The customer builds end-of-line packing cells and sells them through dealers. They need a floor-standing palletizing robot arm that takes cartons off a conveyor and stacks them on pallets to either side, keeping them level throughout. They expect to sell 300 a year.

What they ask for:
- 100 kg at the tool, gripper included, at 2.25 m from the axis on which the arm swings, with up to 8 m/s² at the tool.
- At 1.7 m from that axis, the tool face works from 0.4 to 1.4 m above the deck.
- At least 300° of swing in all, and a half turn at full reach within 2.5 s. The tool turns at least 180° each way.
- Tool face to ISO 9409-1-100-6-M8. A starter gripper comes with it, for closed cartons of 270 × 280 × 245 mm and 5 kg. Only their tops are free.
- Its own deck, no larger than 2.4 m square, with its top 210 mm above a concrete floor to line up with their platforms. The conveyor bolts to it with six M16.
- Without the deck, the arm must pass a 1.3 m gate and weigh under 1,100 kg, the limit of the dealers' hoists.
- 400 V, 4.5 kW mean, air at 6 bar, IP54, inside a fenced cell.
- If power or air fails, neither arm nor carton may drop, and the arm must still know its position after a shutdown.
- Dealers' fitters change motors and reset the axes on site, without measuring equipment.

Works cost without the control cabinet should stay under 24,000 euros. At that price dealers can undercut general-purpose robots.

The maker has a mid-sized machine shop with turning, milling, grinding, plate cutting, welding, painting and assembly. Foundries, forges, gear cutters, heat treaters, sheet-metal shops and plastics moulders are within a day's drive.

The designer's answer:

**What 100 kg at 2.25 m asks for**

At 8 m/s² upward the load pulls with 100 × (9.8 + 8) = 1.8 kN. At 2.25 m that overturns the base with 4 kN m, and I estimate 10 kN m with the links. For the swing, the load has 100 × 2.25² = 506 kg m² and the links about as much again. Starting at 8/2.25 = 3.6 rad/s² therefore takes about 3.6 kN m at the waist.

**Keeping the carton level**

A plain serial arm has a drive at the elbow and another that levels the wrist. I try it at full load. With a 900 mm lower arm held level, load and outer links (about 200 kg) put 200 × 9.81 × 0.9 = 1.77 kN m on the shoulder, and the lower arm adds about 0.6. A 23.9 N m motor on a 161:1 reducer gives 23.9 × 161 × 0.8 = 3.08 kN m. A similar drive at the elbow weighs 70 kg and adds 0.62 kN m. It also braces itself against the lower arm, so the load's moment about the elbow, 100 × 9.81 × 1.12 = 1.1 kN m, lands on the shoulder too. The sum is 4.1, more than the drive gives. The levelling motor is also a fifth drive to pay for.

So I use parallelograms. Both lifting drives sit on the shoulder axis, facing each other. The right one turns the lower arm. The left one turns a 345 mm crank, whose rear rod sets the forearm. A side rod from the turntable holds a triangle upright at the elbow, and an upper rod passes that attitude to the wrist. This costs a crank, a triangle, three rods and fourteen more taper bearings, but no motor. At 2.4 kN m against 3.08 the shoulder also needs no balancing spring, which would be one more thing to service.

The shoulder lies 240 ahead of the waist and 740 above the deck. The forearm is 880 long, and the tool axis is 240 beyond the wrist pivot. The controller keeps crank and lower arm between 31° and 156° apart. At 156° and the reducer's 7,840 N m limit, the rear rod pulls 7,840/(0.345 × sin 156°) = 56 kN, and nearer to flat this rises steeply. The rod runs 135 mm beside the middle of the crank's 41 mm plate, so that plate is wide and its arm deep. I estimate 275 MPa there at peak, against a yield of 310.

**Turning, with the cables inside**

A motor on the waist axis would block the cables. I put it at the rear, on a 28:104 gear pair ahead of a hollow reducer, 132:1 in all. Peak torque is 63 × 132 × 0.8 = 6.7 kN m against the 3.6 needed. Twelve lines rise through a fixed 78 mm sleeve. They are held a metre apart and twist over that length, 165° each way, in cable made for 180° a metre. At shoulder and elbow the arm's lines lie in free loops between clamps. A spiral at the gripper lets the flange turn.

The flange motor stands directly over its 59:1 reducer and gives 392 N m. A 100 kg load with a 0.4 m radius of gyration (16 kg m²) can start at 24 rad/s².

**Iron near the floor, aluminium far out**

At 300 a year, sand casting suits the cost aim. Patterns are affordable, and one casting replaces a jigged, stress-relieved weldment. Base, turntable, lower arm, crank, triangle, rods and motor plates are ductile iron. Forearm and wrist housing are A356, heat-treated to T6. In iron with the same walls, the forearm would weigh some 48 kg more and add 0.42 kN m at the shoulder. Castings get about 1.5° of draft, 3 mm of stock on machined faces, and 10 mm walls in both arms. Large radii ease the corners that the load turns round: 35 mm at the turntable's cheeks and the lower arm's mouth, 20 mm at the wrist's post.

The pivots' pins and sleeves are turned and ground from 42CrMo4, and the waist gears are hobbed and case-hardened 16MnCr5. Caps are turned, and covers are laser-cut.

Every passive pivot has two taper roller bearings back to back, set by a lock nut: 30211 at the elbow, 32008 at wrist, triangle and rear rod, 32005 on the levelling rods. Fork pins are pressed into one ear, and a pressed, bonded sleeve holds them in the other.

**Stops**

Polyurethane blocks stop shoulder and crank. The innermost sit at 159 mm radius, where one takes 7,840/0.159 = 49 kN on 2,450 mm², or 20 MPa. The waist stops on a 44 mm steel pin. At the drive's peak it sees 26.7 kN on a 92 mm lever, about 290 MPa, against a yield of 335 for S355 of that thickness. In a crash it bends and is replaced.

**Deck and gripper**

Standing the arm on the deck alone is tempting. But a 25.4 mm plate on feet 2 m apart tilts by about 1.1 mrad under the load's 4 kN m, which is 2.5 mm at the tool. So the base is bolted through the deck to a welded riser, held by eight M20 anchors, and the deck only carries the conveyor fixings.

With only the carton's top free, I use suction: four 75 mm cups. At a friction of 0.5 a carton needs 5 × (9.8 + 8/0.5) = 129 N. The carton's centre hangs 122 mm below the cups, so a diagonal pull of 5 × 8 N tips it and adds 27 N to the worst cup, which then carries 59 N. Cups of 50 mm and 65 N would give 260 N in all, but leave that one only a tenth to spare, too little against a thrown carton. At the same vacuum a 75 mm cup bears 65 × (75/50)² = 146 N. Its larger area also lets in more air through the board, so the ejector has a 1.5 mm nozzle. A bistable valve keeps the vacuum when power fails, and a non-return valve keeps it when air fails.

**Building it and looking after it**

The riser is anchored and levelled, and the deck laid on it. Turntable, waist reducer and base go on as one unit. Lower arm and crank are joined, lowered between the cheeks, and closed in by a reducer, plate and motor from each side. Forearm, rear rod, wrist, triangle and levelling rods follow, then harness and gripper.

Each motor is held by four screws. Its brake leaves with it, so the arm must be slung before a shoulder motor is changed. Three axes are reset with a 10 mm pin through reamed holes, the flange with a gauge that isn't in the model yet. A lithium cell under a screw cap keeps the encoders' turn counts.

**Check against the brief**

- Payload and reach: the drives cover 100 kg; at 8 m/s² upward the shoulder needs 2.4 × 17.8/9.8 = 4.4 kN m of its 7.84 at peak. Reach is 240 + 900 cos 7.5° + 880 cos 7.5° + 240 = 2,245 mm, which is 2.25 m as rounded and 5 mm short if read strictly. The customer has to say which counts; if the strict one, the wrist housing's 240 mm must grow by 6.
- Working height at 1.7 m: met, from below 0.3 m to 1.62 m.
- Swing: met, 330°. At full reach the 8 m/s² includes the pull toward the waist and limits the swing to 108°/s. Two ramps of 0.7 s cover 45° each, and the other 90° takes 0.83 s, so a half turn takes 2.2 s: met.
- Tool: met, 360° each way, on the ISO face.
- Cartons: met on paper. The worst cup carries 59 of its 146 N, a factor of 2.5; grip on real cartons to be tested.
- Deck: met, 2,180 × 2,160 mm, top at 210, six M16.
- Gate: met, 2 × (296 + 276) = 1,144 mm over the shoulder motors.
- Mass: met by estimate, about 900 kg; to be weighed.
- Supply: 400 V and 6 bar met. Mean power is to be tested; lifting 200 kg at 1 m/s takes 2 kW.
- IP54: to be tested. O-rings, lip seals and the connector box's gasket serve it.
- Power or air failure: the shoulder brakes hold 44 × 161 = 7.1 kN m against 2.4, and the cell keeps the turn counts: met on paper. The valves keep the vacuum, but how long a porous carton hangs without air is to be tested. Since board leaks, this part isn't met: before release the air supply needs a receiver behind a check valve, and a pressure switch at which the arm sets the carton down. A power cut can stop the compressor as well as the arm, so the receiver must feed the ejector until someone has propped the carton. The nozzle draws about 130 l of free air a minute, so each minute takes 130/2 = 65 l of receiver, falling from 6 to 4 bar. How many minutes it must last has to be settled with the customer, and its size and place worked out from that; the model doesn't have the receiver, its check valve or the pressure switch. In mid-swing the waist's brake alone, 44 × 132 = 5.8 kN m on the links' 506 kg m², would stop the tool at up to 26 m/s² and throw the carton. So when the power fails, the drives first ramp the arm down at 8 m/s², within 0.7 s, and only then do the brakes close. The swing gives energy back meanwhile, and even lifting at 2 kW all that time would take 2 × 0.7/0.8 = 1.75 kJ. A 2 kJ capacitor module in the cabinet covers that, and a buffered 24 V supply keeps controls and brakes alive: met on paper. The stop buttons and the gate switch start the same ramp.
- Service on site: met for the motors and three axes, with the sling and the enabling switch named below; open for the flange until its gauge is drawn.
- Cost: not costed, so the 24,000 euros aren't shown to hold. The passive levelling, the sand castings and the missing balancer serve it, but bought parts, castings and shop hours have to be added up before release.

Weak spots that stay open: the triangle's overhung journal is estimated at ±165 MPa in normal work and won't stand the drives' peak torque in every cycle. If it broke, the load would tip, so from the first run the controller must keep programmed moves within that stress, which it works out from load, pose and acceleration; the model's notes on the controls lack this limit so far. The levelling rods' pull, measured on the first arm, must confirm the estimate, and the journal's fatigue limit, with the notch at its 1.2 mm root radius, has to be worked out before that arm runs. A full-speed crash uses up a buffer and the crank's ball bearing, and calls for an inspection of castings and reducers. The open linkage can trap a hand, so it relies on the fence, whose height and distance from the arm have to be set to ISO 13857 with the customer. A fitter who drives an axis to its pin stands inside it, so the controls have a hand-held enabling switch: the arm moves only while it is held, and then at no more than 250 mm/s at the tool.

design.py (build123d, millimetres) builds the pieces and their assembly, and ends with product, the parts list, where each made piece names the folder of its shop programs. Its other words: bodies: what moves as one, the first standing still; joins: how the copies of a body hold; joints: a tree, each at 0 in the pose drawn; loops: pins that close a linkage; couples: gears, screws, belts and cables; cables: drawn only; order: each copy with the way it comes from, and how far; show: about six seconds of the product at work; stands: false if it is held, hung or bolted down; mounted: what a wall, door or bench holds; yearly: how many are made in a year; spec: the ratings, loads, sizes and flows of such a product; drives: what moves each axis; tools: tool points with their payload; unit: two parts of one bought reducer or screw; tolerances: datums, sizes and fits that matter, by piece. Part 1 of 5:

FILE: design.py
"""Four-axis parallel-link palletizing robot, 100 kg at 2.25 m, with a vacuum gripper, on its floor plate.

The links lie in the arm's frame: X forward, Y up from the floor plate, Z to the robot's right. The arms and rods part on Z = 0.
"""
import math
from collections import namedtuple
from functools import cache

from build123d import *


# ---------------------------------------------------------------- skeleton and pose
DECK = 210  # top of the floor plate
OFFSET, HEIGHT = 240, 740  # shoulder axis: ahead of the waist, above the floor plate
LOWER, FORE, NOSE = 900, 880, 240  # lower arm, forearm, wrist pivot to axis 4
TAIL, TAIL_ANGLE = 345, 171  # crank and forearm tail; the tail's angle to the forearm's line
LEVEL_UP, LEVEL_BACK = (268, 229), (-260, 125)  # the triangle's pins, from the elbow
LOWER_POSE, FORE_POSE = 52, -19  # above the horizontal
PLATE_YAW, TOOL_YAW = 14, 14  # floor plate and gripper against the arm's plane
WAIST_POSE = -104  # from the middle of the waist's travel
WAIST_RANGE, LOWER_RANGE, FORE_RANGE, FLANGE_RANGE = (-165, 165), (5, 130), (-110, 15), (-360, 360)
FOLD, STRETCH = 31, 156  # the controller keeps crank and lower arm so far apart; buffers stop them just beyond

# ---------------------------------------------------------------- shop standards
DRAFT, STOCK, LEAD_IN, PAD_CORNER = 1.5, 3, 0.5, 8
EDGE_BREAK, CAST_BEVEL, CAST_ROUND = 0.5, 1.5, 2  # on a cut edge; what facing leaves of the bevel that is cast round a face; on an edge that stays as cast
PLAY, TIGHT, SNUG, CUP_FIT = 0.04, 0.05, 0.02, 0.05  # on a diameter: sliding fit, press fit, bearing journal, a taper bearing's outer ring
SHANK_FIT, SLEEVE_FIT, CONE_PLAY = 0.03, 0.08, 0.03  # a pin that a screw draws home; the thin cable sleeve; a taper bearing on its pin
PITCH = {3: 0.5, 4: 0.7, 5: 0.8, 6: 1, 8: 1.25, 10: 1.5, 12: 1.75, 16: 2, 20: 2.5, 24: 3}
TAP_DRILL = {3: 2.5, 4: 3.3, 5: 4.2, 6: 5, 8: 6.8, 10: 8.5, 12: 10.2, 16: 14, 20: 17.5, 24: 21}
CLEAR = {3: 3.4, 4: 4.5, 5: 5.5, 6: 6.6, 8: 9, 10: 11, 12: 13.5, 16: 17.5, 20: 22, 24: 25}
HEAD_ROOM = {5: 10, 6: 11, 8: 15, 10: 18, 12: 20, 16: 26}
RING_LEAD = (1.1, 30)  # the lead-in of a bore that takes an O-ring: on the radius, degrees
SUNK_HEAD = 2.24  # ISO 10642 countersink, times the thread
TOOLING = 6.6  # holes that hold a casting down on the machine
MASTER_PIN = 10  # an axis is zeroed by a pin through a reamed hole in each of its two links
GREASE_WAY, GREASE_PLUG = 8, 10  # grease goes in at a reducer's motor side, and out through its carrier and a plugged gallery in the link


def polar(radius, angle):
    return radius * math.cos(math.radians(angle)), radius * math.sin(math.radians(angle))


def beside(angle, radius, aside):
    """A point to the left of the ray at that angle."""
    (x, y), (u, v) = polar(radius, angle), polar(aside, angle + 90)
    return x + u, y + v


def circle(diameter, count, start=0):
    return [polar(diameter / 2, start + 360 * k / count) for k in range(count)]


def corners(long, wide):
    return [(sx * long / 2, sy * wide / 2) for sx, sy in ((1, 1), (-1, 1), (-1, -1), (1, -1))]


TAIL_PIN = polar(TAIL, TAIL_ANGLE)

# ---------------------------------------------------------------- pivots
Taper = namedtuple("Taper", "name bore od width cone cup corner roller count angle lean apex reach grams")  # ISO 355
Seal = namedtuple("Seal", "shaft od width")  # ISO 6194
Nut = namedtuple("Nut", "name d pitch od height")  # ISO 2982
Pivot = namedtuple("Pivot", "bearing seal nut eye")  # eye: half the width of the link that holds the bearings
Cap = namedtuple("Cap", "d thick spigot screw screw_length pcd count")
B32005 = Taper("32005", 25, 47, 15, 15, 11.5, 0.6, 5.2, 19, 16, 14, -65.17, 74.43, (36, 74))
B32008 = Taper("32008", 40, 68, 19, 19, 14.5, 1, 6.6, 22, 13.86, 12.36, -114.3, 126.16, (89, 181))
B30211 = Taper("30211", 55, 100, 22.75, 21, 18, 1.5, 10.6, 20, 14.93, 13.15, -154.25, 170.34, (240, 470))
ELBOW_PIVOT = Pivot(B30211, Seal(70, 100, 10), Nut("KM 11", 55, 2, 75, 11), 78)
WRIST_PIVOT = Pivot(B32008, Seal(50, 68, 8), Nut("KM 8", 40, 1.5, 58, 9), 78)
ROD_PIVOT = WRIST_PIVOT._replace(eye=33)
TRIANGLE_PIVOT = WRIST_PIVOT._replace(eye=38)
LINK_PIVOT = Pivot(B32005, Seal(35, 47, 7), Nut("KM 5", 25, 1.5, 38, 7), 25)
ABUTMENTS, CAGE_ROOM = {B32005: 41, B32008: 61}, 4  # the bore of the shoulder behind an outer ring, and its depth: Da and Ca of these bearings
UNDERCUT = (1.2, 0.2, 2.5, 15)  # DIN 509 E: radius, depth, width, angle of the run-out
FORK_GAP = 4  # between an eye and each ear of its fork
ELBOW_EAR, WRIST_EAR, ROD_EAR = 138, 134, 66  # outer faces of the forks
PIN_FLANGE, PIN_SINK, NUT_SINK = 6, 2.5, 5  # a pin's flange; how far flange and nut lie under the ear's face
PIN_STEP, PULLER = 2, (12, 18)  # the press seat of a pin or a sleeve is so much larger than its seal track; the thread in its head that draws it out
ELBOW_CAP = Cap(156, 8, 94, 6, 16, 130, 6)
PIVOT_CAP = Cap(108, 8, 76, 5, 16, 92, 4)
LINK_CAP = Cap(64, 6, 47, 3, 10, 55, 3)
CAP_SPIGOT, CAP_RECESS, KEEPER_D, KEEPER_GAP = 2, 1.5, 30, 0.3  # a cap keeps its fork pin in, by a boss on the pin's head
LINK_GAP, LINK_SHANK, LINK_SEAT, LINK_SCREW, LINK_GRIP = 2, 30, 30, 10, 46  # an overhung pin in its boss

Motor = namedtuple("Motor", "flange length body spigot pcd screw shaft shaft_length key encoder rated peak rpm")
SHOULDER_MOTOR = Motor(176, 276, 236, 114.3, 200, 12, 35, 55, (10, 8, 36), 144, 23.9, 71.6, 3000)
WAIST_MOTOR = SHOULDER_MOTOR._replace(length=238, body=198, rated=21, peak=63)
WRIST_MOTOR = Motor(130, 166, 120, 110, 145, 8, 22, 45, (6, 6, 28), 60, 8.3, 23.3, 3000)
MOTOR_FLANGE, MOTOR_SPIGOT, KEY_START = 16, 4, 10
POWER_SOCKET, ENCODER_SOCKET, SOCKET_THREAD = 28, 20, 10  # threaded sockets on the motors
CORD, GROOVE_DEPTH, GROOVE_WIDTH = 3, 2.4, 4  # O-rings
SHOULDER_RATIO, WAIST_REDUCER_RATIO, WRIST_RATIO, EFFICIENCY = 161, 35.61, 59, 0.8
MAIN_RATED, WRIST_RATED, SURGE = 3136, 412, 2.5  # the reducers' rated torques, and how many times that they bear in starting and stopping
GEAR_MODULE, PINION_TEETH, GEAR_TEETH = 2.5, 28, 104
WAIST_CENTRES = GEAR_MODULE * (PINION_TEETH + GEAR_TEETH) / 2
# Shoulder reducers, RV-320E pattern; lengths along Z from the arm's middle
RV_FACE, RV_SEAT, RV_END = 155, 243, 276
RV_CARRIER, RV_BODY, RV_FLANGE, RV_PILOT, RV_PILOT_LENGTH = 245, 284, 325, 100, 4.5
RV_CASE_HOLES = circle(304, 16, 11.25)
RV_OUT_HOLES = [polar(100, group + a) for group in (0, 120, 240) for a in (-27, -9, 9, 27)]
RV_DOWEL, RV_GRIP, RV_DRAIN = polar(100, 60), 95, (106, 180)  # the drain: radius, angle
PLATE_IN, PLATE_RECESS, PLATE_HEADS, PLATE_BORE = 268.5, 9, 13, 62
PLATE_PORTS = [(0, 120), (0, -120)]  # grease in, vent
PLATE_TOOLING, PLATE_DIMPLE = circle(360, 4, 45), 6
# Waist reducer, hollow, RV-320C pattern; heights above the floor plate
WAIST_SEAT, WAIST_RING, WAIST_TOP = 190, 243, 312
WAIST_CASE, WAIST_BODY, WAIST_CARRIER, WAIST_PILOT = 430, 350, 300, 130
WAIST_INPUT, WAIST_INPUT_FROM = 134, 272
WAIST_CASE_HOLES, WAIST_OUT_HOLES = circle(388, 12, 15), circle(250, 12, 15)
GEAR_FROM, GEAR_TO, GEAR_ROOM, GEAR_PILOT, BACKLASH = 330, 355, 360, 104, 0.1
GEAR_HOLES, GEAR_WINDOWS = circle(120, 6), circle(186, 6, 30)
PINION_HUB, PINION_TOP, SET_SCREW_AT = 60, 376, 366
GEAR_BEARING = (100, 125, 13)  # 61820-2RS
SLEEVE_SEAL, SLEEVE_BORE, SLEEVE_SEAT, SLEEVE_COLLAR, SLEEVE_TOP = Seal(90, 110, 12), 78, 92, 98, 402
SEAL_RELIEF, SEAL_PLAY = (118, 2), 0.5  # between the gear bearing's inner ring and the seal; the seal's seat is so much deeper than the seal
TABLE_PORTS, WAIST_DRAIN = [(-24, 125), (-24, -125)], (140, 60)
# Wrist reducer, RV-42N pattern; heights from the wrist pivot
DRUM_END, WRIST_CASE_END, WRIST_FACE, TOOL_FACE = -130, -150, -152, -170
WRIST_CASE, WRIST_BODY, WRIST_CARRIER, WRIST_PILOT = 159, 130, 118, 50
WRIST_CASE_HOLES, WRIST_OUT_HOLES = circle(145, 12, 15), [polar(45, a) for a in (60, 120, 240, 300)]
WRIST_SPIGOT, WRIST_PORTS, WRIST_DRAIN = 38, [(76, 0), (-76, 0)], (40, 180)
TOOL_D, TOOL_RECESS, TOOL_HOLES, TOOL_DOWEL = 125, 63, circle(100, 6, 30), (50, 0)  # ISO 9409-1-100-6-M8

# ---------------------------------------------------------------- base
BASE_D, BASE_WALL, BASE_TOP, BASE_FOOT, FOOT_THICK, FOOT_CORNER, BASE_WEB = 430, 14, 240, 500, 30, 45, 24
BASE_BOLTS = corners(444, 336) + corners(336, 444)  # outside the turntable's skirt
BASE_DOWELS, BASE_TOOLING = [(205, 205), (-205, -205)], circle(356, 4, 45)
BOX_FACE, BOX_WIDE, BOX_TOP, BOX_MIDDLE, BOX_WINDOW = -380, 280, 190, 100, (226, 120)  # the sealed connector box
BOX_SCREWS = corners(252, 146) + [(0, 73), (0, -73)]
BOX_PORT, PORT_BOSS, BASE_EARTH = (-226, 76), 104, (38, 38)  # the harness port in its back wall: face, height; its boss; the earth screw there
WAIST_LUG = (205, 274, 56, 238)  # stop on the base: from and to radius, width at its foot, top
# Its mate under the turntable is a pin that bears the drive's peak torque, and bends in a crash to take up 2.5 kJ; it is then replaced.
STOP_RADIUS, STOP_D, STOP_NECK, STOP_SEAT, STOP_END, STOP_COLLAR, STOP_SLEEVE, STOP_BOSS = 250, 44, 42, 56, 198, (52, 5), (42.5, 60, 50), 42
WAIST_MASTER = (232, 150)  # radius, and angle on the turntable; its mate is in the base's lug
SHEET, PANEL = 3.04, (276, 170)
Plug = namedtuple("Plug", "size at holes cut hood")  # an industrial connector: its place, screws' pitch, panel cut-out, hood's length and height
POWER_INLET, SIGNAL_INLET = Plug("24B", (-40, -38), 130, 113, (120, 76)), Plug("10B", (-64, 38), 83, 66, (73, 58))
INLETS, INLET_WIDE, INLET_CUT, INLET_HOLES, INLET_LEVER = (POWER_INLET, SIGNAL_INLET), 43, 35, 32, 57  # widths, the same in all sizes
AIR_PORTS, EARTH_STUD, BULKHEAD = [(0, 40), (31, 40)], (4, 2), 16
GASKET, GASKET_CORD, GASKET_GROOVE = (236, 130, 19), 3, (4.76, 2)  # sponge cord round the window: its run, diameter, groove
BOARD, BOARD_AT, BOARD_HOLES, STANDOFF = (44, 104, 1.6), (87, 0), corners(36, 96), 12
BOARD_CORNER, BOARD_HOLE, HEADER_HEIGHT = 2, 3.2, 7
ENCODER_HEADERS, CABINET_HEADER, CELL_HEADER = [(-13, y) for y in (-31.5, -10.5, 10.5, 31.5)], (2, 0), (15, -14)
CELL, CELL_AT, CELL_THREAD = (14.5, 50.5), (45, -2), (20, 1.5)  # IEC size AA; its holder goes through the plate and opens outside
CELL_COLLAR, CELL_NECK, CAP_THREAD = (26, 3), 12, (17, 1, 7)  # the holder's collar, and how far it stands out; its cap's thread

# ---------------------------------------------------------------- stops of shoulder and crank
# Each is a block of polyurethane on a steel back, which bears a drive's peak torque. It stops links, load and the motor's rotor from full speed
# within half its height, and is then replaced. No two links meet within that travel.
BUFFER_LONG, BUFFER_SHORT, BUFFER_WIDE, BUFFER_HIGH, BUFFER_BACK, BUFFER_SHORE = 60, 44, 44, 30, 4, 95
BUFFER_SCREW, BUFFER_HOLES, BUFFER_GAP = 6, [(12, 0), (-12, 0)], 3  # the gap is what is left at the end of the range
SETBACK = BUFFER_HIGH + BUFFER_GAP  # from the ray on which a stop stands, to the seat of its buffer
FOLD_RADIUS, LOW_RADIUS, HIGH_RADIUS, LUG_RADIUS = 159, 216, 266, 275  # crank on lower arm; crank on cheek, forearm down and up; lower arm on cheek
CRANK_BUFFER_Z, LUG_BUFFER_Z, STOP_IN = -136, -186, 114  # the buffers' middles; how far the crank's stops reach in
FRONT_STOP, REAR_STOP, STOP_FACES = -27, 132, (164, 228)  # lugs on the left cheek: their rays, and their inner and outer faces
LUG_THICK, FINGER_THICK = 40, 50  # at its tip; a finger that stops the crank
EAR_ANGLE, SHOULDER_ANGLE = FORE_RANGE[0] + TAIL_ANGLE - FRONT_STOP, 36  # rays on the crank: of its two ears, and of the shoulder on its arm
HIGH_RAY = FORE_RANGE[1] + TAIL_ANGLE + SHOULDER_ANGLE  # of the finger that this shoulder meets

# ---------------------------------------------------------------- turntable
SKIRT_D, SKIRT_STEP, TABLE_TOP, TROUGH_FLOOR = 504, 352, 382, 396
SKIRT_GROOVE, MOTOR_PAD = (212, 238, 358), 196  # from and to radius, roof; the square under the waist motor
CHEEK_R, CHEEK_IN, CHEEK_OUT, TUB_WALL, BRIDGE_TOP = 218, 168, 268, 20, 520
TUB = [(372, -130, 215, -196, 196, 110), (400, -125, 262, -222, 222, 80), (432, -105, 312, -246, 246, 45), (520, -45, 372, -263, 263, 22),
       (630, 10, 420, -263, 263, 16), (HEIGHT, 34, 446, -263, 263, 16)]  # height, rear, front, left, right, corner
CHEEK_COVE = 35  # the radius by which each cheek's front and rear wall run into the bridge and the floor
PLATE_D, PLATE_OUT = 400, 296  # motor plates
POST_FROM, SIDE_ROD_FACE = 215, 300  # the side rod's post
MARK_LUG, MARK_TOP = (76, 262, 44, 214), 244  # zero mark on the left cheek: angle, reach, width, inner face; its flat top
CHEEK_PAD = (226, -62, 55)  # flat on the left cheek's front: reach, from, to
EYE_PAD, EYE_BOLT = (223, 236, 48), (20, 32)  # a lifting point on each cheek: height, place across, size; the eye bolt's thread
CABLE_PORT, PORT_D, TRANSIT_LENGTH, TRANSIT_GRIP = (225, 488), 50, 26, 0.4  # the cheeks' cable ports, and the split plugs in them
CONDUIT, CONDUIT_RIBS = (34, 46, 88), 11  # the ribbed tail on each of those plugs: bore, outside, length
HOLDER, HOLDER_AT, HOLDER_THICK = (146, 104), 20, 9.53  # the plate that holds the harness over the sleeve
PILLARS, PILLAR = [(78, 20), (78, -20)], (8, 100, 12)  # its pillars: thread, length, stud
MARK_HOLE, LUG_TOOLING, POST_TOOLING = 238, [beside(REAR_STOP, 286, 22), beside(FRONT_STOP, 286, -22)], (-228, 42)  # from the shoulder

# ---------------------------------------------------------------- lower arm
WALL = 10
LOWER_ROWS = [(10, -190, 172, -100, 138, 12), (140, -194, 108, -102, 130, 12), (270, -172, 55, -107, 117, 12), (410, -168, 30, -112, 110, 12),
              (570, -180, 16, -114, 112, 12), (700, -166, 30, -122, 121, 12), (800, -132, 54, -131, 130, 12), (LOWER, -74, 74, -132, 132, 12)]
FOOT_R, FOOT_LEFT, FOOT_RIGHT, FOOT_GAP, FOOT_MOUTH, ELBOW_R = 200, 110, 148, 72, 128, 82
CROTCH = [(575, -200), (740, -108), (772, -45), (680, 50), (680, 120), (1050, 120), (1050, -200)]
LUG_FRONT, LUG_REAR = FRONT_STOP - LOWER_RANGE[0], REAR_STOP - LOWER_RANGE[1]  # the stop lug lies between these rays
LUG_IN, LUG_OUT, LUG_ROOT, LUG_SIDE = LUG_RADIUS - BUFFER_LONG / 2, LUG_RADIUS + BUFFER_LONG / 2, 100, BUFFER_WIDE / 2 - LUG_BUFFER_Z
LUG_BACKING, LUG_MASTER = (268, -100, 156, 216, -80), 3  # thick wall behind the lug: middle, size, inner face; angle of the zeroing hole beside it
FOLD_LUG = (STRETCH + EAR_ANGLE, 360 + FOLD - EAR_ANGLE)  # the lug between the crank's ears lies between these rays
LUG_CORE, FOLD_BACKING = (20, 50, 160), (110, 230)  # the stop lug is cored from inside: size, reach; thick wall behind the other lug
MOUTH_LIP, MOUTH_COVE = (214, 0), 35  # where the mouth lets the rear rod by; the radius by which its two lips run into the feet
CRANK_MASTER = (165, 60)  # the crank's zeroing hole: radius, angle; its mate in the lower arm lies a right angle on
LIP_BACKING = -172  # the inner face of the front wall, which thickens toward its lip
ELBOW_WINDOW, LOWER_CLAMPS = (724, -95, 132, 110, 30), (473, 525)  # the harness leaves the crotch: middle, size, half width; its clamps
LOWER_FIXINGS, RAMP_FIXING = [(493, -111), (582, -107)], 86  # threads for the user's hoses: in the side, and so far up the crotch's ramp
SUPPORT_D, SUPPORT_END, SUPPORT_FLANGE, SUPPORT_THICK = 100, 90, 150, 14  # crank support shaft
SUPPORT_HOLES = circle(126, 6, 30)
LOWER_TOOLING = [polar(165, 130), polar(165, 225), (790, -90), (790, 10)]

# ---------------------------------------------------------------- crank and rods
# The rear rod pulls 135 mm beside the crank's plate, with 56 kN at the drive's peak and full stretch: so the plate is wide, and the arm deep.
CRANK_R, CRANK_IN, CRANK_DRAFT, CRANK_ROUND, FORK_R = 124, 114, 1, 1.5, 59
CRANK_BEARING = (55, 100, 21)  # 6211-2RS
CRANK_ROOT, CRANK_BACK, CRANK_BLEND = 226, 278, (48, 16)  # the arm steps in between these; its fillets toward the hub and underneath
CRANK_UNDER, CRANK_RAMP, CRANK_TIP = -20, 156, 26  # the arm's underside, and its top at the plate; an ear's width at its tip
CRANK_TOOLING = [(62, 160), (60, -208), (150, -122), (236, -58)]
ROD_EYE, ROD_BAR = 50, (44, 36)  # rear rod: eye radius, depth and width of the bar
LINK_EYE, LINK_BAR = 38, (28, 22)  # levelling rods

# ---------------------------------------------------------------- forearm
FORE_ROWS = [(-340, 2, 106, -58, 58, 14), (-220, 14, 146, -67, 67, 16), (-90, -6, 182, -72, 72, 16), (40, -30, 188, -72, 72, 16), (170, 20, 190, -72, 72, 16),
             (320, 32, 190, -72, 72, 16), (480, 32, 192, -72, 72, 16), (625, 4, 148, -72, 72, 16), (700, -8, 113, -65, 65, 16), (790, -32, 78, -59, 59, 16),
             (FORE, -50, 52, -60, 60, 16)]
HUB_R, NOSE_R, COVER_FACE, COVER, COVER_WINDOW = 74, 58, 75, (166, 108), (122, 64)
COVERS = [(200, 108, 0), (556, 91, -13)]  # middle and slant of the two windows
COVER_SCREWS = corners(146, 88)
USER_AIR, USER_SOCKET = (14, 4), (-30, 4)
WINDOW_TOOLING = [(-42, 0), (42, 0)]  # in the far wall, behind each window
FORE_INLET, FORE_CLAMP = (156, 6, 156, 90, 26), (390, 101)  # the harness comes in under the arm: middle, size, half width; its clamp
FORE_HOLLOW, NOSE_TAPER = (-262, 818), (38, 4)  # the core's ends; its half width at the nose, toward which the walls thicken by 1 in 4
FORE_OUTLET, OUTLET_SLANT = (797, 75), 70  # the cable port on top of the nose
FORE_FIXINGS, TOP_SCREWS = [(423, 146), (423, 66), (-220, 82)], (-65, 12)  # threads for the user's hoses; those on top are closed by screws

# ---------------------------------------------------------------- triangle and wrist
TRIANGLE_MID, TRIANGLE_THICK, TRIANGLE_HUB, BOSS_R, UPPER_ROD_FACE, BOSS_BACK = 180, 22, 60, 42, 145, 200
TRIANGLE_RIB = (20, [(40, 146), (100, 146), (262, 168), (262, 286), (250, 286), (100, 214), (40, 214)])  # to the rear pin: width, side view
TRIANGLE_TOOLING = [(-196, 126), (190, 200), (66, 60)]
TRAY_TOP, TRAY_BOTTOM, TRAY_FRONT, TRAY_REAR, TRAY_LEFT, TRAY_RIGHT, WRIST_R = -20, -80, 338, 128, 128, 160, 58
DRUM_D, WRIST_PAD = 192, -17
POST, POST_IN = [(150, -60), (324, -60), (330, 174), (212, 174), (150, 80)], 128
POST_COVE = 20  # the radius by which the post runs into the right ear
CLIP_BORE, CLIP_REACH, CLIP_AT = 14, 20, (-50, 21)  # P-clip behind the tray
DRUM_MASTER = (88, 8)  # radius and size of the hole for the flange's zeroing gauge
TRAY_RIBS = [(TRAY_FRONT - 10, -72, 22), (TRAY_FRONT - 10, 124, 22)]  # down the tray's front: place, width
POST_FACET = [(221, 115), (286, 115), (286, 164), (221, 164)]  # raised on the post's inner face
EAR_FACET = [(54, -15), (168, -38), (236, -38), (236, -74), (54, -74)]  # raised on the left ear, under its crease

# ---------------------------------------------------------------- gripper and its load
ADAPTER_D, ADAPTER_BORE, ADAPTER_FLANGE, ADAPTER_LENGTH, ADAPTER_HOLES = 84, 44, 12, 88, circle(64, 4, 45)
GRIPPER_PLATE, GRIPPER_BORE, STEMS, STEM_D = (196, 222, 9.53), 34, corners(116, 144), 14
STEM_ABOVE, STEM_BELOW, CUP_LENGTH = 34, 38, 42
VALVE_AT, EJECTOR_AT, UNIT_SCREWS = (0, -82), (76, 0), 44
BLOW_OFF_AT, TEE_AT, TEE = (0, 82), (-76, -92), (14, 24, 12, 7)  # the tee ahead of both valves: its flats, height, outlets' reach, stud
CARTON = (270, 280, 245)

# ---------------------------------------------------------------- harness
# Each line's diameter and its place in the bundle: to the left of the run, along Z
ARM_LINES = {"power": (11, -5.5, 10), "encoder": (8, 5.5, 10), "valve": (6, 5.5, -1), "user": (6, 5.5, -10), "air": (8, -5.5, -1), "user air": (8, -5.5, -11)}
NOSE_LINES, CLIP_LINES = {"power": (-6, -8), "encoder": (7, -8), "valve": (5, 7), "air": (-5, 7)}, {"valve": (4, 1), "air": (-3, 1)}
MOTOR_LINES, PORT_LINES, ARM_BUNDLE = (14, 8), (8, -10), 12  # power and encoder, and their places in a cheek's port; the arm's bundle in the sleeve
WAIST_LINES, SHOULDER_LINES = [(-22, 7), (-22, -8)], [(-7, 22), (8, 22)]  # in the sleeve (X, Z)
BASE_LOOP, LINER = 70, (70, 18)  # radius of the loop in the base; bore and length of the grommet under the sleeve
CLAMP_BORE, CLAMP_REACH, CLAMP_PAD, CLAMP_SCREW, CLAMP_THREAD = 40, 58, 14, 8, 20  # split clamps inside the arms; reach: foot to ring
CLAMP_BODY, CLAMP_GAP, CLAMP_HOLES = (22, 60, 26), 1, [(0, 25), (0, -25)]  # length, width and height of a half; the halves stand apart on a rubber insert
CLAMP_SQUEEZE = 0.5  # each of the insert's holes is so much smaller than its line
SERVICE_LOOP, LOOP_BEND = 150, 3.5  # every line lets the connector plate come so far off its box; its turn's radius, in diameters
# Where each line's turn begins, from the middle of the plate's back (across, up, out); the way that it bulges; its hand
BOX_TURNS = {"waist power": (17, -48, -92, 15, -1), "shoulder power": (-8, -50, -72, 170, -1), "crank power": (-29, -27, -75, 230, 1),
             "power": (-54, -43, -88, 230, 1), "waist encoder": (66, -23, -86, 120, -1), "shoulder encoder": (43, -14, -83, 320, -1),
             "crank encoder": (11, 12, -97, 315, -1), "encoder": (57, 28, -81, 45, -1), "user": (-44, 41, -66, 60, -1), "valve": (-38, 12, -66, 180, -1),
             "air": (-16, 32, -74, 215, -1), "user air": (8, 56, -82, 110, 1), "earth": (36, -2, -55, 175, -1)}
FLOOR_LEADS = (28, 16)  # power and signal, to the cabinet
SPIRAL = (98, 15, 110)  # round the gripper's adapter: radius, pitch, height of its start

# ---------------------------------------------------------------- floor plate
FLOOR_THICK, FLOOR_LEFT, FLOOR_SEAM, FLOOR_RIGHT, FLOOR_FRONT, FLOOR_BACK = 25.4, -1160, 330, 1020, -1000, 1160  # two plates
FLOOR_CORNER = 3  # each free corner is clipped
FOOT_INSET, FOOT_STUD, FOOT_NUT = 80, 277, (24, 36, 21.5)  # the nut: thread, flats, height
FEET = [(x, y) for x in (FLOOR_LEFT + FOOT_INSET, FLOOR_RIGHT - FOOT_INSET) for y in (FLOOR_FRONT + FOOT_INSET, FLOOR_BACK - FOOT_INSET)]
SPARE_HOLES = [(630, -670), (770, -670), (860, -550), (860, -440), (615, 745), (450, 265)]
FLOOR_DRAIN = (-100, 100)  # under the base
# The plate is only a deck: the base is bolted through it to a welded riser, which is anchored to the floor.
RISER_TOP, RISER_FOOT, RISER_TUBE, RISER_HOLE = 600, 760, (508, 12.7), 440
RISER_HIGH, ANCHORS, ANCHOR = DECK - 3 * FLOOR_THICK, corners(680, 240) + corners(240, 680), (20, 170, 50)  # stud: thread, depth, height


# ================================================================ ways of building
LOW, HIGH = (Align.CENTER, Align.CENTER, Align.MIN), (Align.CENTER, Align.CENTER, Align.MAX)
SLOPE, BOTH = math.tan(math.radians(DRAFT)), (-1, 1)
# A machined feature; face: the plane it is cut into, normal outward
Cut = namedtuple("Cut", "kind name face points d depth lead mouth", defaults=[(LEAD_IN, 45), 0])


def side(x, y, z, out=None, turn=0):
    """The plane of a face that looks along Z, away from the arm's middle unless out says otherwise."""
    return Plane((x, y, z), x_dir=(*polar(1, turn), 0), z_dir=(0, 0, out or math.copysign(1, z)))


def level(x, y, z, out):
    """The plane of a face that looks up (1) or down (-1) in the arm's frame."""
    return Plane((x, y, z), x_dir=(1, 0, 0), z_dir=(0, out, 0))


def rim(radius, angle, z):
    """The plane that touches a cylinder about Z."""
    return Plane((*polar(radius, angle), z), x_dir=(0, 0, 1), z_dir=polar(1, angle))


def faced(name, face, d, high=8, points=((0, 0),)):
    """A round face, cleared of what stands up to high above it."""
    return Cut("face", name, face, points, d, high)


def planed(name, face, size, high=8):
    """A pad, planed all over."""
    return Cut("plane", name, face, [(0, 0)], size, high)


def bored(name, face, d, depth, points=((0, 0),)):
    return Cut("bore", name, face, points, d, depth)


def seat(name, face, d, depth, lead=(LEAD_IN, 45)):
    """A finished bore, IT7, with a lead-in."""
    return Cut("seat", name, face, [(0, 0)], d, depth, lead)


def grooved(name, face, run, size):
    """A slot round a rounded rectangle (long, wide, corner); size is (width, depth)."""
    return Cut("groove", name, face, [(0, 0)], (*run, size[0]), size[1])


def drilled(name, face, points, d, depth):
    return Cut("drill", name, face, points, d, depth)


def sunk(name, face, points, screw, depth):
    """Holes for countersunk screws."""
    return Cut("sink", name, face, points, screw, depth)


def reamed(name, face, points, d, depth):
    return Cut("ream", name, face, points, d, depth)


def tapped(name, face, points, d, depth):
    return Cut("tap", name, face, points, d, depth)


def eased(cut, d=0):
    """Holes whose rims, or those of their counterbores of diameter d, are broken by a countersink."""
    return cut._replace(mouth=(d or cut.d) + 2 * EDGE_BREAK)


def deburred(face, points, d):
    """A countersink breaks the rims of holes that come out at this face."""
    return eased(drilled("rims", face, points, round(0.75 * d), 3), d)


def pilot_depth(cut):
    """Depth of the drilled hole under a thread or a reamed hole."""
    return cut.depth + (3 * PITCH[cut.d] if cut.kind == "tap" else 0.3)


def pilot_size(cut):
    return TAP_DRILL[cut.d] if cut.kind == "tap" else round(cut.d - 0.2, 1)


def point_length(d):
    return d / 2 / math.tan(math.radians(59))


def turned(*outline):
    """A solid of revolution about Z from (radius, z) corners; a third number rounds that corner."""
    with BuildPart() as body:
        revolve(Plane.XZ * shape(*outline), axis=Axis.Z)
    return body.part


def shape(*outline):
    """A sketch from (x, y) corners; a third number rounds that corner."""
    with BuildSketch() as sketch:
        points = [p[:2] for p in outline]
        Polygon(*points[::1 if sum(a[0] * b[1] - a[1] * b[0] for a, b in zip(points, points[1:] + points[:1])) > 0 else -1], align=None)
        for x, y, radius in (p for p in outline if len(p) > 2):
            fillet(sketch.vertices().sort_by_distance((x, y, 0))[0], radius)
    return sketch.sketch


def oblong(long, wide, corner):
    with BuildSketch() as sketch:
        RectangleRounded(long, wide, corner)
    return sketch.sketch


def cutter(cut):
    """The room that one machined feature leaves, hanging from its face."""
    if cut.kind == "plane":
        return slab(oblong(*cut.d, PAD_CORNER), 0, cut.depth, draft=0)
    if cut.kind == "groove":
        long, wide, corner, width = cut.d
        return slab(oblong(long + width, wide + width, corner + width / 2) - oblong(long - width, wide - width, corner - width / 2), -cut.depth, 0, draft=0)
    r, deep, over = cut.d / 2, -cut.depth, 0.5
    if cut.kind == "face":
        return turned((0, 0), (r, 0), (r, cut.depth), (0, cut.depth))
    if cut.kind == "bore":
        return turned((0, over), (r, over), (r, deep), (0, deep))
    if cut.kind == "seat":
        wide, angle = cut.lead
        return turned((0, 0), (r + wide, 0), (r, -wide / math.tan(math.radians(angle))), (r, deep), (0, deep))
    if cut.kind == "sink":
        hole, head = CLEAR[cut.d] / 2, SUNK_HEAD * r
        return turned((0, 1), (head + 1, 1), (hole, hole - head), (hole, deep), (0, deep - point_length(2 * hole)))
    mouth = [(0, 1.5), (cut.mouth / 2 + 1.5, 1.5), (r, r - cut.mouth / 2)] if cut.mouth else [(0, over), (r, over)]
    if cut.kind == "drill":
        return turned(*mouth, (r, deep), (0, deep - point_length(cut.d)))
    core, floor = pilot_size(cut) / 2, -pilot_depth(cut)
    return turned(*mouth, (r, deep), (core, deep), (core, floor), (0, floor - point_length(2 * core)))


def machine(cuts):
    """Takes the machined features off the part that is being built."""
    groups = [[cut] for cut in cuts if cut.kind == "plane"] + [[cut for cut in cuts if cut.kind in kinds]
                                                               for kinds in ("face", "bore", "seat", "drill groove sink", "ream tap")]
    for group in filter(None, groups):
        add([cut.face * Pos(x, y) * room for cut in group for room in [cutter(cut)] for x, y in cut.points], mode=Mode.SUBTRACT)


def section(x, y0, y1, z0, z1, corner):
    """A link's outline across X: a box with round corners, whose top and bottom fall away from the parting by the draft."""
    ring = [Vector(x, y, z) for y, z in ((y0, 0), (y0 - z0 * SLOPE, z0), (y1 + z0 * SLOPE, z0), (y1, 0), (y1 - z1 * SLOPE, z1), (y0 + z1 * SLOPE, z1))]
    edges, last = [], ring[0]
    for k in range(1, 7):
        before, here, after = ring[k - 1], ring[k % 6], ring[(k + 1) % 6]
        into, away = ((p - here).normalized() * corner * (k % 3 > 0) for p in (before, after))
        edges.append(Edge.make_line(last, here + into))
        if k % 3:
            edges.append(Edge.make_bezier(here + into, here + into * 0.45, here + away * 0.45, here + away))
        last = here + away
    return Wire(edges)


def row_at(rows, x):
    """The row at x, on curves that pass through the given rows and never overshoot them."""
    rates = [[(v - u) / (b[0] - a[0]) for u, v in zip(a, b)] for a, b in zip(rows, rows[1:])]
    slopes = [rates[0], *([2 * p * q / (p + q) if p * q > 0 else 0 for p, q in zip(a, b)] for a, b in zip(rates, rates[1:])), rates[-1]]
    k = max(0, min(sum(r[0] <= x for r in rows) - 1, len(rows) - 2))
    h = rows[k + 1][0] - rows[k][0]
    t = (x - rows[k][0]) / h
    return [(1 + 2 * t) * (1 - t) ** 2 * a + t * (1 - t) ** 2 * h * p + t * t * (3 - 2 * t) * b + t * t * (t - 1) * h * q
            for a, b, p, q in zip(rows[k], rows[k + 1], slopes[k], slopes[k + 1])]


def limb(rows, wall=0, span=None, step=35):
    """A smooth body along X through rows (x, y0, y1, z0, z1, corner); with wall, the room inside it over a span."""
    start, end = rows[0][0], rows[-1][0]
    count, sections = round((end - start) / step), []
    for k in range(count + 1):
        x = start + (end - start) * k / count
        row, ahead = row_at(rows, x), row_at(rows, x + 1)
        sides = [row[i] + wall * math.hypot(1, ahead[i] - row[i]) * (1 if i % 2 else -1) for i in range(1, 5)]
        sections.append(section(x, *sides, max(row[5] - wall, 8)))
    body = Solid.make_loft(sections)
    return body.split(Plane.YZ.offset(span[0])).split(Plane.YZ.offset(span[1]), Keep.BOTTOM) if span else body


def skin(rows, x, edge):
    """The plane that touches a limb's lower (1) or upper (2) side at x, on the parting."""
    here, rise = row_at(rows, x)[edge], row_at(rows, x + 0.5)[edge] - row_at(rows, x - 0.5)[edge]
    out = 1 if edge == 2 else -1
    return Plane((x, here, 0), x_dir=(1, rise, 0), z_dir=(-out * rise, out, 0))


def barrel(x, y, r, z0, z1, edge=4, parting=0, bevels=(), turn=0):
    """A round boss along Z, r at its thinner end, drafted away from the parting. Its ends are rounded; those that are faced (-1, 1) have a bevel."""
    far, bevel = max(abs(z0 - parting), abs(z1 - parting)), STOCK + CAST_BEVEL
    wide = lambda z: r + (far - abs(z - parting)) * SLOPE
    ridge = [(wide(parting), parting)] if z0 < parting < z1 else []
    low, high = ([(wide(z - way * bevel), z - way * bevel), (wide(z) - bevel, z)][::way] if way in bevels else [(wide(z), z, edge)]
                 for z, way in ((z0, -1), (z1, 1)))
    return Pos(x, y) * Rot(0, 0, turn) * turned((0, z0), *low, *ridge, *high, (0, z1))


def slab(outline, z0, z1, edge=0, parting=0, draft=DRAFT):
    """A sketch drawn out from z0 to z1, drafted away from the parting, with the edges of both faces rounded."""
    with BuildPart() as body:
        start = min(max(parting, z0), z1)
        for z in (z0, z1):
            if z != start:
                extrude(Pos(0, 0, start) * outline, amount=abs(z - start), dir=(0, 0, z - start), taper=draft)
        if edge:
            fillet(body.edges().group_by(Axis.Z)[0] + body.edges().group_by(Axis.Z)[-1], edge)
    return body.part


def raised_pad(outline, root, face, foot=0, draft=DRAFT):
    """A pad from its root to its face, with stock and a bevel there; foot rounds the edge of a root that overhangs."""
    top = face + math.copysign(STOCK, face - root)
    with BuildPart() as body:
        add(slab(outline, *sorted((root, top)), draft=draft))
        chamfer(body.edges().group_by(Axis.Z)[-(face > root)], STOCK + CAST_BEVEL)
        if foot:
            fillet(body.edges().group_by(Axis.Z)[-(face < root)], foot)
    return body.part


def bevel_top(body, size=CAST_BEVEL):
    return body.chamfer(size, None, body.edges().group_by(Axis.Z)[-1])


def open_up(builder, room, radius=CAST_ROUND):
    """Takes a room off the casting that is being built, and rounds its rim."""
    add(room, mode=Mode.SUBTRACT)
    fillet(builder.edges(Select.NEW), radius)


def square_edges(part):
    """The edges at which the skin turns by more than 40 degrees."""
    normals = {}
    for face in part.faces():
        for edge in face.edges():
            normals.setdefault(edge, []).append(face.normal_at(edge @ 0.5))
    return [edge for edge, pair in normals.items() if pair[0].get_angle(pair[-1]) > 40]


def cored(x, y, d, half):
    """A cored hole along Z."""
    return Pos(x, y) * turned((0, -half), (d / 2, -half), (d / 2, half), (0, half))


def bearing_back(pivot):
    """From an eye's middle to the back of a bearing's inner ring."""
    return pivot.eye - pivot.seal.width - (3 if pivot is not LINK_PIVOT else 1.5)


def cap_holes(face, cap):
    return tapped("cap screws", face, circle(cap.pcd, cap.count, 90), cap.screw, cap.screw_length - cap.thick + 3)


def eye_cuts(name, pivot, x, y, z=0):
    """An eye with a bearing and a seal at each end, and a shoulder between the outer rings that leaves their cages free and a lip to draw them out by."""
    cuts, bearing = [], pivot.bearing
    for out in (1, -1):
        face, depth = side(x, y, z + out * pivot.eye, out), pivot.eye - bearing_back(pivot) + bearing.width
        cuts += [faced(f"{name} face", face, 2 * bearing.od + 10), seat(f"{name} bearing seat", face, bearing.od - CUP_FIT, depth)]
        if bearing in ABUTMENTS:
            cuts.append(bored(f"{name} shoulder", face.offset(-depth), ABUTMENTS[bearing], CAGE_ROOM))
    return cuts


def fork_cuts(name, pivot, ear, cap, x, y, r):
    """A fork whose left ear grips the pin's head and whose right ear grips the sleeve's, under the nut."""
    cuts = []
    for out, sink in ((-1, PIN_SINK + PIN_FLANGE), (1, NUT_SINK + pivot.nut.height + 2)):
        face = side(x, y, out * ear)
        cuts += [faced(f"{name} face", face, 2 * r + 10), bored(f"{name} counterbore", face, cap.spigot, sink),
                 seat(f"{name} bore", face.offset(-sink), pivot.seal.shaft + PIN_STEP, ear - pivot.eye - sink)]
        if cap is not ELBOW_CAP or out < 0:
            cuts.append(cap_holes(face, cap))
    return cuts


def boss_cuts(name, face, length, grip=LINK_GRIP):
    """A boss that carries an overhung pin, drawn in by a screw from behind, whose head bears at grip."""
    back = Plane(face.origin - face.z_dir * length, x_dir=face.x_dir, z_dir=-face.z_dir)
    return [faced(f"{name} face", face, 2 * BOSS_R + 10), seat(f"{name} bore", face, LINK_SHANK, LINK_SEAT + 1),
            drilled(f"{name} screw hole", face.offset(-LINK_SEAT - 1), [(0, 0)], CLEAR[LINK_SCREW], grip - LINK_SEAT + 2),
            *[bored(f"{name} screw head", back, HEAD_ROOM[LINK_SCREW], length - grip)] * (length > grip)]


def motor_cuts(face, motor, depth):
    return [seat("motor spigot", face, motor.spigot, MOTOR_SPIGOT + 1), tapped("motor screws", face, circle(motor.pcd, 4, 45), motor.screw, depth)]


def output_cuts(face, depth):
    """What a shoulder reducer's output is screwed and pinned to."""
    return [tapped("reducer screws", face, RV_OUT_HOLES, 16, depth), reamed("reducer dowel", face, [RV_DOWEL], 12, 16)]


def grease_cuts(face, ports, depth):
    return [drilled("grease ways", face, ports, TAP_DRILL[6], depth), tapped("grease nipple", face, ports[:1], 6, 9),
            tapped("vent", face, ports[1:], 8, 11)]


def drain_cuts(face, point, down, mouth):
    """The way from a reducer's output face to a gallery, whose mouth takes a plug."""
    long = (face.from_local_coords((*point, -down)) - mouth.origin).length + 1
    return [drilled("drain", face, [point], GREASE_WAY, down), drilled("drain gallery", mouth, [(0, 0)], TAP_DRILL[GREASE_PLUG], long),
            tapped("drain plug", mouth, [(0, 0)], GREASE_PLUG, 14)]


def fixings(rows, points, through=WALL + 6):
    """Threads in a limb's left wall."""
    return [eased(tapped("fixings", side(x, y, row_at(rows, x)[3]), [(0, 0)], 8, through)) for x, y in points]


def clamp_pad(face):
    """The flat inside a wall on which a harness clamp stands."""
    return face * slab(oblong(30, 30, 6), -CLAMP_PAD, 0, draft=0)


def buffer_seat(angle, way, radius, z, setback=SETBACK, lean=0):
    """The seat of a buffer whose stop stands on the ray at that angle; it looks to the ray's left (1) or right (-1)."""
    return Plane((*beside(angle, radius, -way * setback), z), x_dir=polar(1, angle), z_dir=(*polar(1, angle + 90 * way), -lean))


def buffer_holes(faces):
    return [tapped("buffer screws", face, BUFFER_HOLES, BUFFER_SCREW, 15) for face in faces]


def tooling(face, points, depth, d=TOOLING):
    return drilled("tooling holes", face, points, d, depth)


# ================================================================ castings: outer form, the room that the cores leave, machined features
@cache
def base_form():
    with BuildPart() as form:
        add(slab(oblong(BASE_FOOT, BASE_FOOT, FOOT_CORNER), -STOCK, FOOT_THICK, parting=-STOCK))
        fillet(form.edges().group_by(Axis.Z)[-1], 4)
        add(turned((0, 0), (BASE_D / 2 + 12, 0), (BASE_D / 2 + 12, FOOT_THICK - 2), (BASE_D / 2 + 5, FOOT_THICK + 10, 10), (BASE_D / 2, BASE_TOP - CAST_BEVEL),
                   (BASE_D / 2 - STOCK - CAST_BEVEL, BASE_TOP + STOCK), (0, BASE_TOP + STOCK)))
        box = shape((BOX_FACE - 5.5, -BOX_WIDE / 2, 10), (-150, -BOX_WIDE / 2), (-150, BOX_WIDE / 2), (BOX_FACE - 5.5, BOX_WIDE / 2, 10))
        add(bevel_top(slab(box, -STOCK, BOX_TOP, parting=-STOCK, draft=1.1), STOCK))
        inner, outer, wide, top = WAIST_LUG
        add(bevel_top(slab(shape((-wide / 2, inner), (-wide / 2, outer, 9), (wide / 2, outer, 9), (wide / 2, inner)), -STOCK, top, parting=-STOCK)))
    return form.part


@cache
def base_rooms():
    """The hollow under the seat, the well over it, and the connector box."""
    inside, under = BASE_D / 2 - BASE_WALL, WAIST_SEAT - BASE_WEB
    hollow = turned((0, -STOCK - 1), (inside + 5, -STOCK - 1), (inside, under - STOCK, 12), (0, under - STOCK))
    well = turned((0, WAIST_SEAT + STOCK), (WAIST_CARRIER / 2 + 2, WAIST_SEAT + STOCK), (WAIST_CARRIER / 2 + 8, WAIST_SEAT - 4, 3),
                  (inside - 2, WAIST_SEAT - 4, 10), (inside, BASE_TOP + 10), (0, BASE_TOP + 10))
    with BuildPart() as pocket:
        with Locations((BOX_FACE + BASE_WALL, 0, BOX_MIDDLE - 6)):
            Box(-BOX_FACE - 100, BOX_WIDE - 2 * BASE_WALL - 6, BOX_TOP - 2 * BASE_WALL, align=(Align.MIN, Align.CENTER, Align.CENTER))
        fillet(pocket.edges(), 8)
        Cylinder(BASE_D / 2 + 3, BOX_TOP, align=LOW, mode=Mode.SUBTRACT)
        add(PORT_FACE * slab(oblong(PORT_BOSS, PORT_BOSS, 8), -40, 0, draft=0), mode=Mode.SUBTRACT)
        add([BOX_PLANE * slab(oblong(*BOX_WINDOW, 14), -2 * BASE_WALL, 20, draft=0), PORT_FACE * cored(0, 0, SLEEVE_BORE, 40)])
    return hollow, well, pocket.part


BOX_PLANE, PORT_FACE = (Plane((x, 0, z), x_dir=(0, -1, 0), z_dir=(-1, 0, 0)) for x, z in ((BOX_FACE, BOX_MIDDLE), BOX_PORT))
BASE_DRAIN = rim(BASE_D / 2 + 1.5, WAIST_DRAIN[1], WAIST_SEAT - 15)
BASE_CUTS = [planed("foot", side(-68, 12, 0, -1), (650, 536)),
             faced("screw heads", side(0, 0, WAIST_SEAT - BASE_WEB, -1), 28, points=WAIST_OUT_HOLES),
             faced("rim", side(0, 0, BASE_TOP), BASE_D + 10),
             faced("reducer seat", side(0, 0, WAIST_SEAT), WAIST_CARRIER + 20),
             seat("reducer pilot", side(0, 0, WAIST_SEAT), WAIST_PILOT, 6),
             bored("cable way", side(0, 0, WAIST_SEAT - 6), SLEEVE_BORE, BASE_WEB),
             drilled("reducer screws", side(0, 0, WAIST_SEAT), WAIST_OUT_HOLES, CLEAR[16], BASE_WEB + 4),
             faced("bolt seats", side(0, 0, FOOT_THICK - 2), 40, points=BASE_BOLTS),
             drilled("floor bolts", side(0, 0, 0, -1), BASE_BOLTS, CLEAR[20], FOOT_THICK),
             reamed("dowels", side(0, 0, 0, -1), [(x, -y) for x, y in BASE_DOWELS], 12, 16),
             reamed("zeroing hole", side(0, WAIST_MASTER[0], WAIST_LUG[3]), [(0, 0)], MASTER_PIN, 16),
             planed("connector face", BOX_PLANE, (BOX_WIDE + 10, 220), 12),
             tapped("connector plate screws", BOX_PLANE, BOX_SCREWS, 6, 11),
             grooved("gasket groove", BOX_PLANE, GASKET, GASKET_GROOVE),
             tapped("earth screw", PORT_FACE, [BASE_EARTH], 6, 14),
             *drain_cuts(side(0, 0, WAIST_SEAT), polar(*WAIST_DRAIN), 15, BASE_DRAIN),
             tooling(side(0, 0, WAIST_SEAT - 4), BASE_TOOLING, BASE_WEB + 2)]


@cache
def base_casting():
    with BuildPart() as casting:
        add(base_form())
        add(base_rooms(), mode=Mode.SUBTRACT)
    return casting.part


def make_base():
    with BuildPart() as base:
        add(base_casting())
        machine(BASE_CUTS)
    return base.part


UPRIGHT = Plane((0, 0, 0), x_dir=(0, 1, 0), z_dir=(0, 0, 1))  # stands a limb on end: its X is the height, its -Y forward
ON_WAIST = level(0, 0, 0, 1)  # a shape about Z, stood on the waist axis
POST_PIN, POST_LENGTH = (OFFSET + LEVEL_BACK[0], HEIGHT + LEVEL_BACK[1]), SIDE_ROD_FACE - POST_FROM


def tub(wall=0, span=None):
    return UPRIGHT * limb([(y, -front, -rear, *rest) for y, rear, front, *rest in TUB], wall, span, step=25)

def cheek_lug(angle, near, far, reach):
    """A radial lug on a cheek, from near to far beside the ray at that angle."""
    return Pos(OFFSET, HEIGHT) * Rot(0, 0, angle) * shape((CHEEK_R - 40, near), (reach, near, 5), (reach, far, 8), (CHEEK_R - 40, far * 1.6))


def cheek_gap():
    gap = shape((-190, TROUGH_FLOOR), (120, TROUGH_FLOOR, 40), (290, BRIDGE_TOP), (530, BRIDGE_TOP), (530, 1030), (-190, 1030))
    return slab(gap, -CHEEK_IN, CHEEK_IN, CHEEK_COVE, draft=0) - high_stop()


@cache
def turntable_form():
    with BuildPart() as form:
        r, low = SKIRT_D / 2, WAIST_TOP - STOCK
        add(ON_WAIST * turned((0, low), (r - 8, low), (r, low + 10, 4), (r, SKIRT_STEP - 4, 3), (r - 6, SKIRT_STEP + 2), (r - 6, TABLE_TOP - 2, 8),
                              (0, TABLE_TOP - 2)))
        add(tub())
        add(barrel(OFFSET, HEIGHT, CHEEK_R, -CHEEK_OUT - STOCK, CHEEK_OUT + STOCK, bevels=BOTH, turn=-90))
        open_up(form, cheek_gap())
        add(level(-WAIST_CENTRES, 0, 0, 1) * raised_pad(oblong(MOTOR_PAD, MOTOR_PAD, 24), WAIST_TOP + 14, TABLE_TOP, CAST_ROUND, draft=0))
        add(ON_WAIST * barrel(0, 0, GEAR_BEARING[1] / 2 + 10, TABLE_TOP - 10, SLEEVE_TOP - 8, parting=TABLE_TOP - 10))
        add(Pos(0, low + 35) * slab(oblong(2 * STOP_BOSS + 4, 70, 8), r - 24, STOP_RADIUS + STOP_BOSS, CAST_ROUND))  # the stop pin's boss
        x, y = POST_PIN
        add(slab(shape((x + 10, y + 36), (x - 30, y - 20, 10), (OFFSET - 190, HEIGHT - 60), (OFFSET - 110, HEIGHT + 165)), POST_FROM + 10, CHEEK_OUT - 10, 4))
        add(barrel(x, y, BOSS_R, POST_FROM, SIDE_ROD_FACE + STOCK, bevels=[1]))
    return form.part


@cache
def turntable_lugs():
    angle, reach, wide, inner = MARK_LUG
    mark = slab(cheek_lug(angle, -wide / 2, wide / 2, reach), -CHEEK_OUT + 6, -inner, 3).split(level(0, HEIGHT + MARK_TOP, 0, -1))
    pad = shape((OFFSET + 170, HEIGHT + CHEEK_PAD[1] - 20), (OFFSET + CHEEK_PAD[0], HEIGHT + CHEEK_PAD[1], 5),
                (OFFSET + CHEEK_PAD[0], HEIGHT + CHEEK_PAD[2], 5), (OFFSET + 170, HEIGHT + CHEEK_PAD[2]))
    high, across, size = EYE_PAD
    eyes = [level(OFFSET, HEIGHT + high, out * across, 1) * slab(oblong(size, size, 10), -14, 0, CAST_ROUND, draft=0) for out in (1, -1)]
    (inner, outer), (near, far) = STOP_FACES, (LOW_RADIUS + way * BUFFER_SHORT / 2 for way in (-1, 1))
    lug = [(CHEEK_R - 36, -26), (CHEEK_R - 4, -26), (CHEEK_R + 4, 0, 18), (LUG_OUT, 0, 5), (LUG_OUT, LUG_THICK, 8), (CHEEK_R - 44, 2 * LUG_THICK)]
    stops = [slab(Pos(OFFSET, HEIGHT) * Rot(0, 0, angle) * shape(*[(x, way * y, *corner) for x, y, *corner in lug]), -outer, -inner, 3)
             for angle, way in ((FRONT_STOP, -1), (REAR_STOP, 1))]
    finger = Pos(OFFSET, HEIGHT) * Rot(0, 0, FRONT_STOP) * shape((near, -1, 4), (far + 2, -1, 4), (far + 2, -FINGER_THICK, 8), (near, -FINGER_THICK - 12, 8))
    return [*eyes, *stops, mark.fillet(CAST_ROUND, mark.edges().group_by(Axis.Y)[-1]), slab(pad, -CHEEK_OUT + 8, -CHEEK_IN - 3, 3),
            slab(finger, -inner - 10, -STOP_IN, 3, draft=0)]  # the finger stops the crank when the forearm hangs


def high_stop():
    """The finger that stops the crank when the forearm is up: the tip of a gusset in the corner between the left wall and the rear wall."""
    root = -CHEEK_IN - 8
    view = shape((-110, -CHEEK_OUT), (-110, root), (0, root, 12), (0, -STOP_IN, 3), (FINGER_THICK - 10, -STOP_IN, 8), (FINGER_THICK + 80, -CHEEK_OUT))
    return Pos(OFFSET, HEIGHT) * Rot(0, 0, HIGH_RAY) * (Plane.YZ * slab(view, HIGH_RADIUS - BUFFER_LONG / 2, HIGH_RADIUS + BUFFER_LONG / 2, draft=0))


@cache
def turntable_rooms():
    """The trough under the cheeks, the reducer bores with the cable ports, the gear chamber, the groove under the skirt, and the stop pin's hole."""
    with BuildPart() as trough:
        add(tub(TUB_WALL, (SLEEVE_TOP - 4, HEIGHT - 60)))
        add(barrel(OFFSET, HEIGHT, CHEEK_R - 12, -CHEEK_OUT, CHEEK_OUT), mode=Mode.SUBTRACT)
        add(high_stop(), mode=Mode.SUBTRACT)
    r, flange = RV_BODY / 2, RV_FLANGE / 2 - STOCK
    half = [(r + 40, 150), (r + 36, 190, 6), (r + 8, 204), (r - STOCK, 215), (r - STOCK, RV_SEAT + STOCK), (flange, RV_SEAT + STOCK), (flange, 290), (0, 290)]
    bore = Pos(OFFSET, HEIGHT) * turned(*[(radius, -z, *corner) for radius, z, *corner in reversed(half)], *half)
    port = Pos(*CABLE_PORT) * turned((0, -290), (PORT_D / 2, -290), (PORT_D / 2, 290), (0, 290))
    chamber = ON_WAIST * turned((0, WAIST_TOP - 20), (WAIST_BODY / 2 - STOCK, WAIST_TOP - 20), (WAIST_BODY / 2 - STOCK, GEAR_ROOM + 2, 10), (74, GEAR_ROOM + 2),
                                (70, GEAR_ROOM - STOCK), (SLEEVE_SEAL.shaft / 2 + 4, GEAR_ROOM - STOCK), (SLEEVE_SEAL.shaft / 2 + 4, SLEEVE_TOP + 20),
                                (0, SLEEVE_TOP + 20))
    inner, outer, roof = SKIRT_GROOVE
    with BuildPart() as groove:  # it stops at the motor's pad and at the waist stop
        add(ON_WAIST * turned((inner, WAIST_TOP - 20), (outer, WAIST_TOP - 20), (outer, roof, 10), (inner, roof, 10)))
        with Locations((-outer, roof, 0), (0, roof, outer)):
            Box(2 * 104, 200, 2 * 104, mode=Mode.SUBTRACT)
    pin = level(0, WAIST_TOP, STOP_RADIUS, 1) * tube(0, STOP_D - 2 * STOCK, -20, STOP_SEAT + 1)
    return trough.part, bore, port, chamber, groove.part, pin


@cache
def turntable_casting():
    with BuildPart() as casting:
        add(turntable_form())
        add(turntable_rooms(), mode=Mode.SUBTRACT)
        add(turntable_lugs())
    return casting.part


WAIST_MOTOR_FACE, TABLE_FACE, GEAR_ROOF = level(-WAIST_CENTRES, TABLE_TOP, 0, 1), level(0, WAIST_TOP, 0, -1), level(0, GEAR_ROOM, 0, -1)
STOP_SCREW_FACE = side(0, WAIST_TOP + STOP_SEAT / 2, STOP_RADIUS + STOP_BOSS)
SEAL_ROOT = GEAR_BEARING[2] + SEAL_RELIEF[1] + SLEEVE_SEAL.width + SEAL_PLAY
TURNTABLE_CUTS = [faced("underside", TABLE_FACE, SKIRT_D + 10), seat("reducer seat", TABLE_FACE, WAIST_BODY, 10, RING_LEAD),
                  tapped("reducer screws", TABLE_FACE, WAIST_CASE_HOLES, 16, 32),
                  faced("stop face", TABLE_FACE.shift_origin((0, WAIST_TOP, STOP_RADIUS)), 3 * STOP_BOSS + 4),
                  seat("stop pin seat", TABLE_FACE.shift_origin((0, WAIST_TOP, STOP_RADIUS)), STOP_D, STOP_SEAT),
                  eased(tapped("stop pin screw", STOP_SCREW_FACE, [(0, 0)], 10, STOP_BOSS - STOP_D / 2 + 6)),
                  seat("gear bearing seat", GEAR_ROOF, *GEAR_BEARING[1:]),
                  bored("seal relief", GEAR_ROOF.offset(-GEAR_BEARING[2]), *SEAL_RELIEF),
                  seat("sleeve seal seat", GEAR_ROOF.offset(-GEAR_BEARING[2] - SEAL_RELIEF[1]), SLEEVE_SEAL.od, SLEEVE_SEAL.width + SEAL_PLAY),
                  faced("gear room roof", GEAR_ROOF, GEAR_BEARING[1] + 30),
                  planed("waist motor face", WAIST_MOTOR_FACE.shift_origin((-WAIST_CENTRES - 10, TABLE_TOP, 0)), (202, 200), 24),
                  *motor_cuts(WAIST_MOTOR_FACE, WAIST_MOTOR, 22),
                  bored("pinion room", WAIST_MOTOR_FACE.offset(-MOTOR_SPIGOT - 1), 84, 54), *grease_cuts(level(0, TROUGH_FLOOR, 0, 1), TABLE_PORTS, 38),
                  tapped("pillars", level(0, TROUGH_FLOOR, 0, 1), PILLARS, PILLAR[0], PILLAR[2] + 2),
                  *[cut for out in (1, -1) for face in [side(OFFSET, HEIGHT, out * CHEEK_OUT)] for cut in (
                      faced("cheek face", face, 2 * CHEEK_R + 10), bored("reducer flange", face, RV_FLANGE + 1, CHEEK_OUT - RV_SEAT),
                      seat("reducer seat", face.offset(RV_SEAT - CHEEK_OUT), RV_BODY,
                           36), tapped("reducer screws", face.offset(RV_SEAT - CHEEK_OUT), RV_CASE_HOLES, 12, 24))],
                  *boss_cuts("side rod pin", side(*POST_PIN, SIDE_ROD_FACE), POST_LENGTH, POST_LENGTH),
                  *[eased(tapped("eye bolt", level(OFFSET, HEIGHT + EYE_PAD[0], out * EYE_PAD[1], 1), [(0, 0)], *EYE_BOLT)) for out in (1, -1)],
                  eased(reamed("waist zeroing hole", level(0, TABLE_TOP - 2, 0, 1), [polar(*WAIST_MASTER)], MASTER_PIN, 36)),
                  eased(reamed("shoulder zeroing hole", side(OFFSET, HEIGHT, -CHEEK_OUT + 6), [polar(MARK_HOLE, -MARK_LUG[0])], MASTER_PIN, 52)),
                  tooling(side(OFFSET, HEIGHT, -CHEEK_OUT), [(x, -y) for x, y in LUG_TOOLING], CHEEK_OUT - CHEEK_IN + 8, 10),
                  tooling(side(OFFSET, HEIGHT, CHEEK_OUT), [POST_TOOLING], 46),
                  drilled("drain holes", level(0, SKIRT_GROOVE[2], 0, -1), circle(SKIRT_GROOVE[0] + SKIRT_GROOVE[1], 4, 45), TOOLING, 46)]
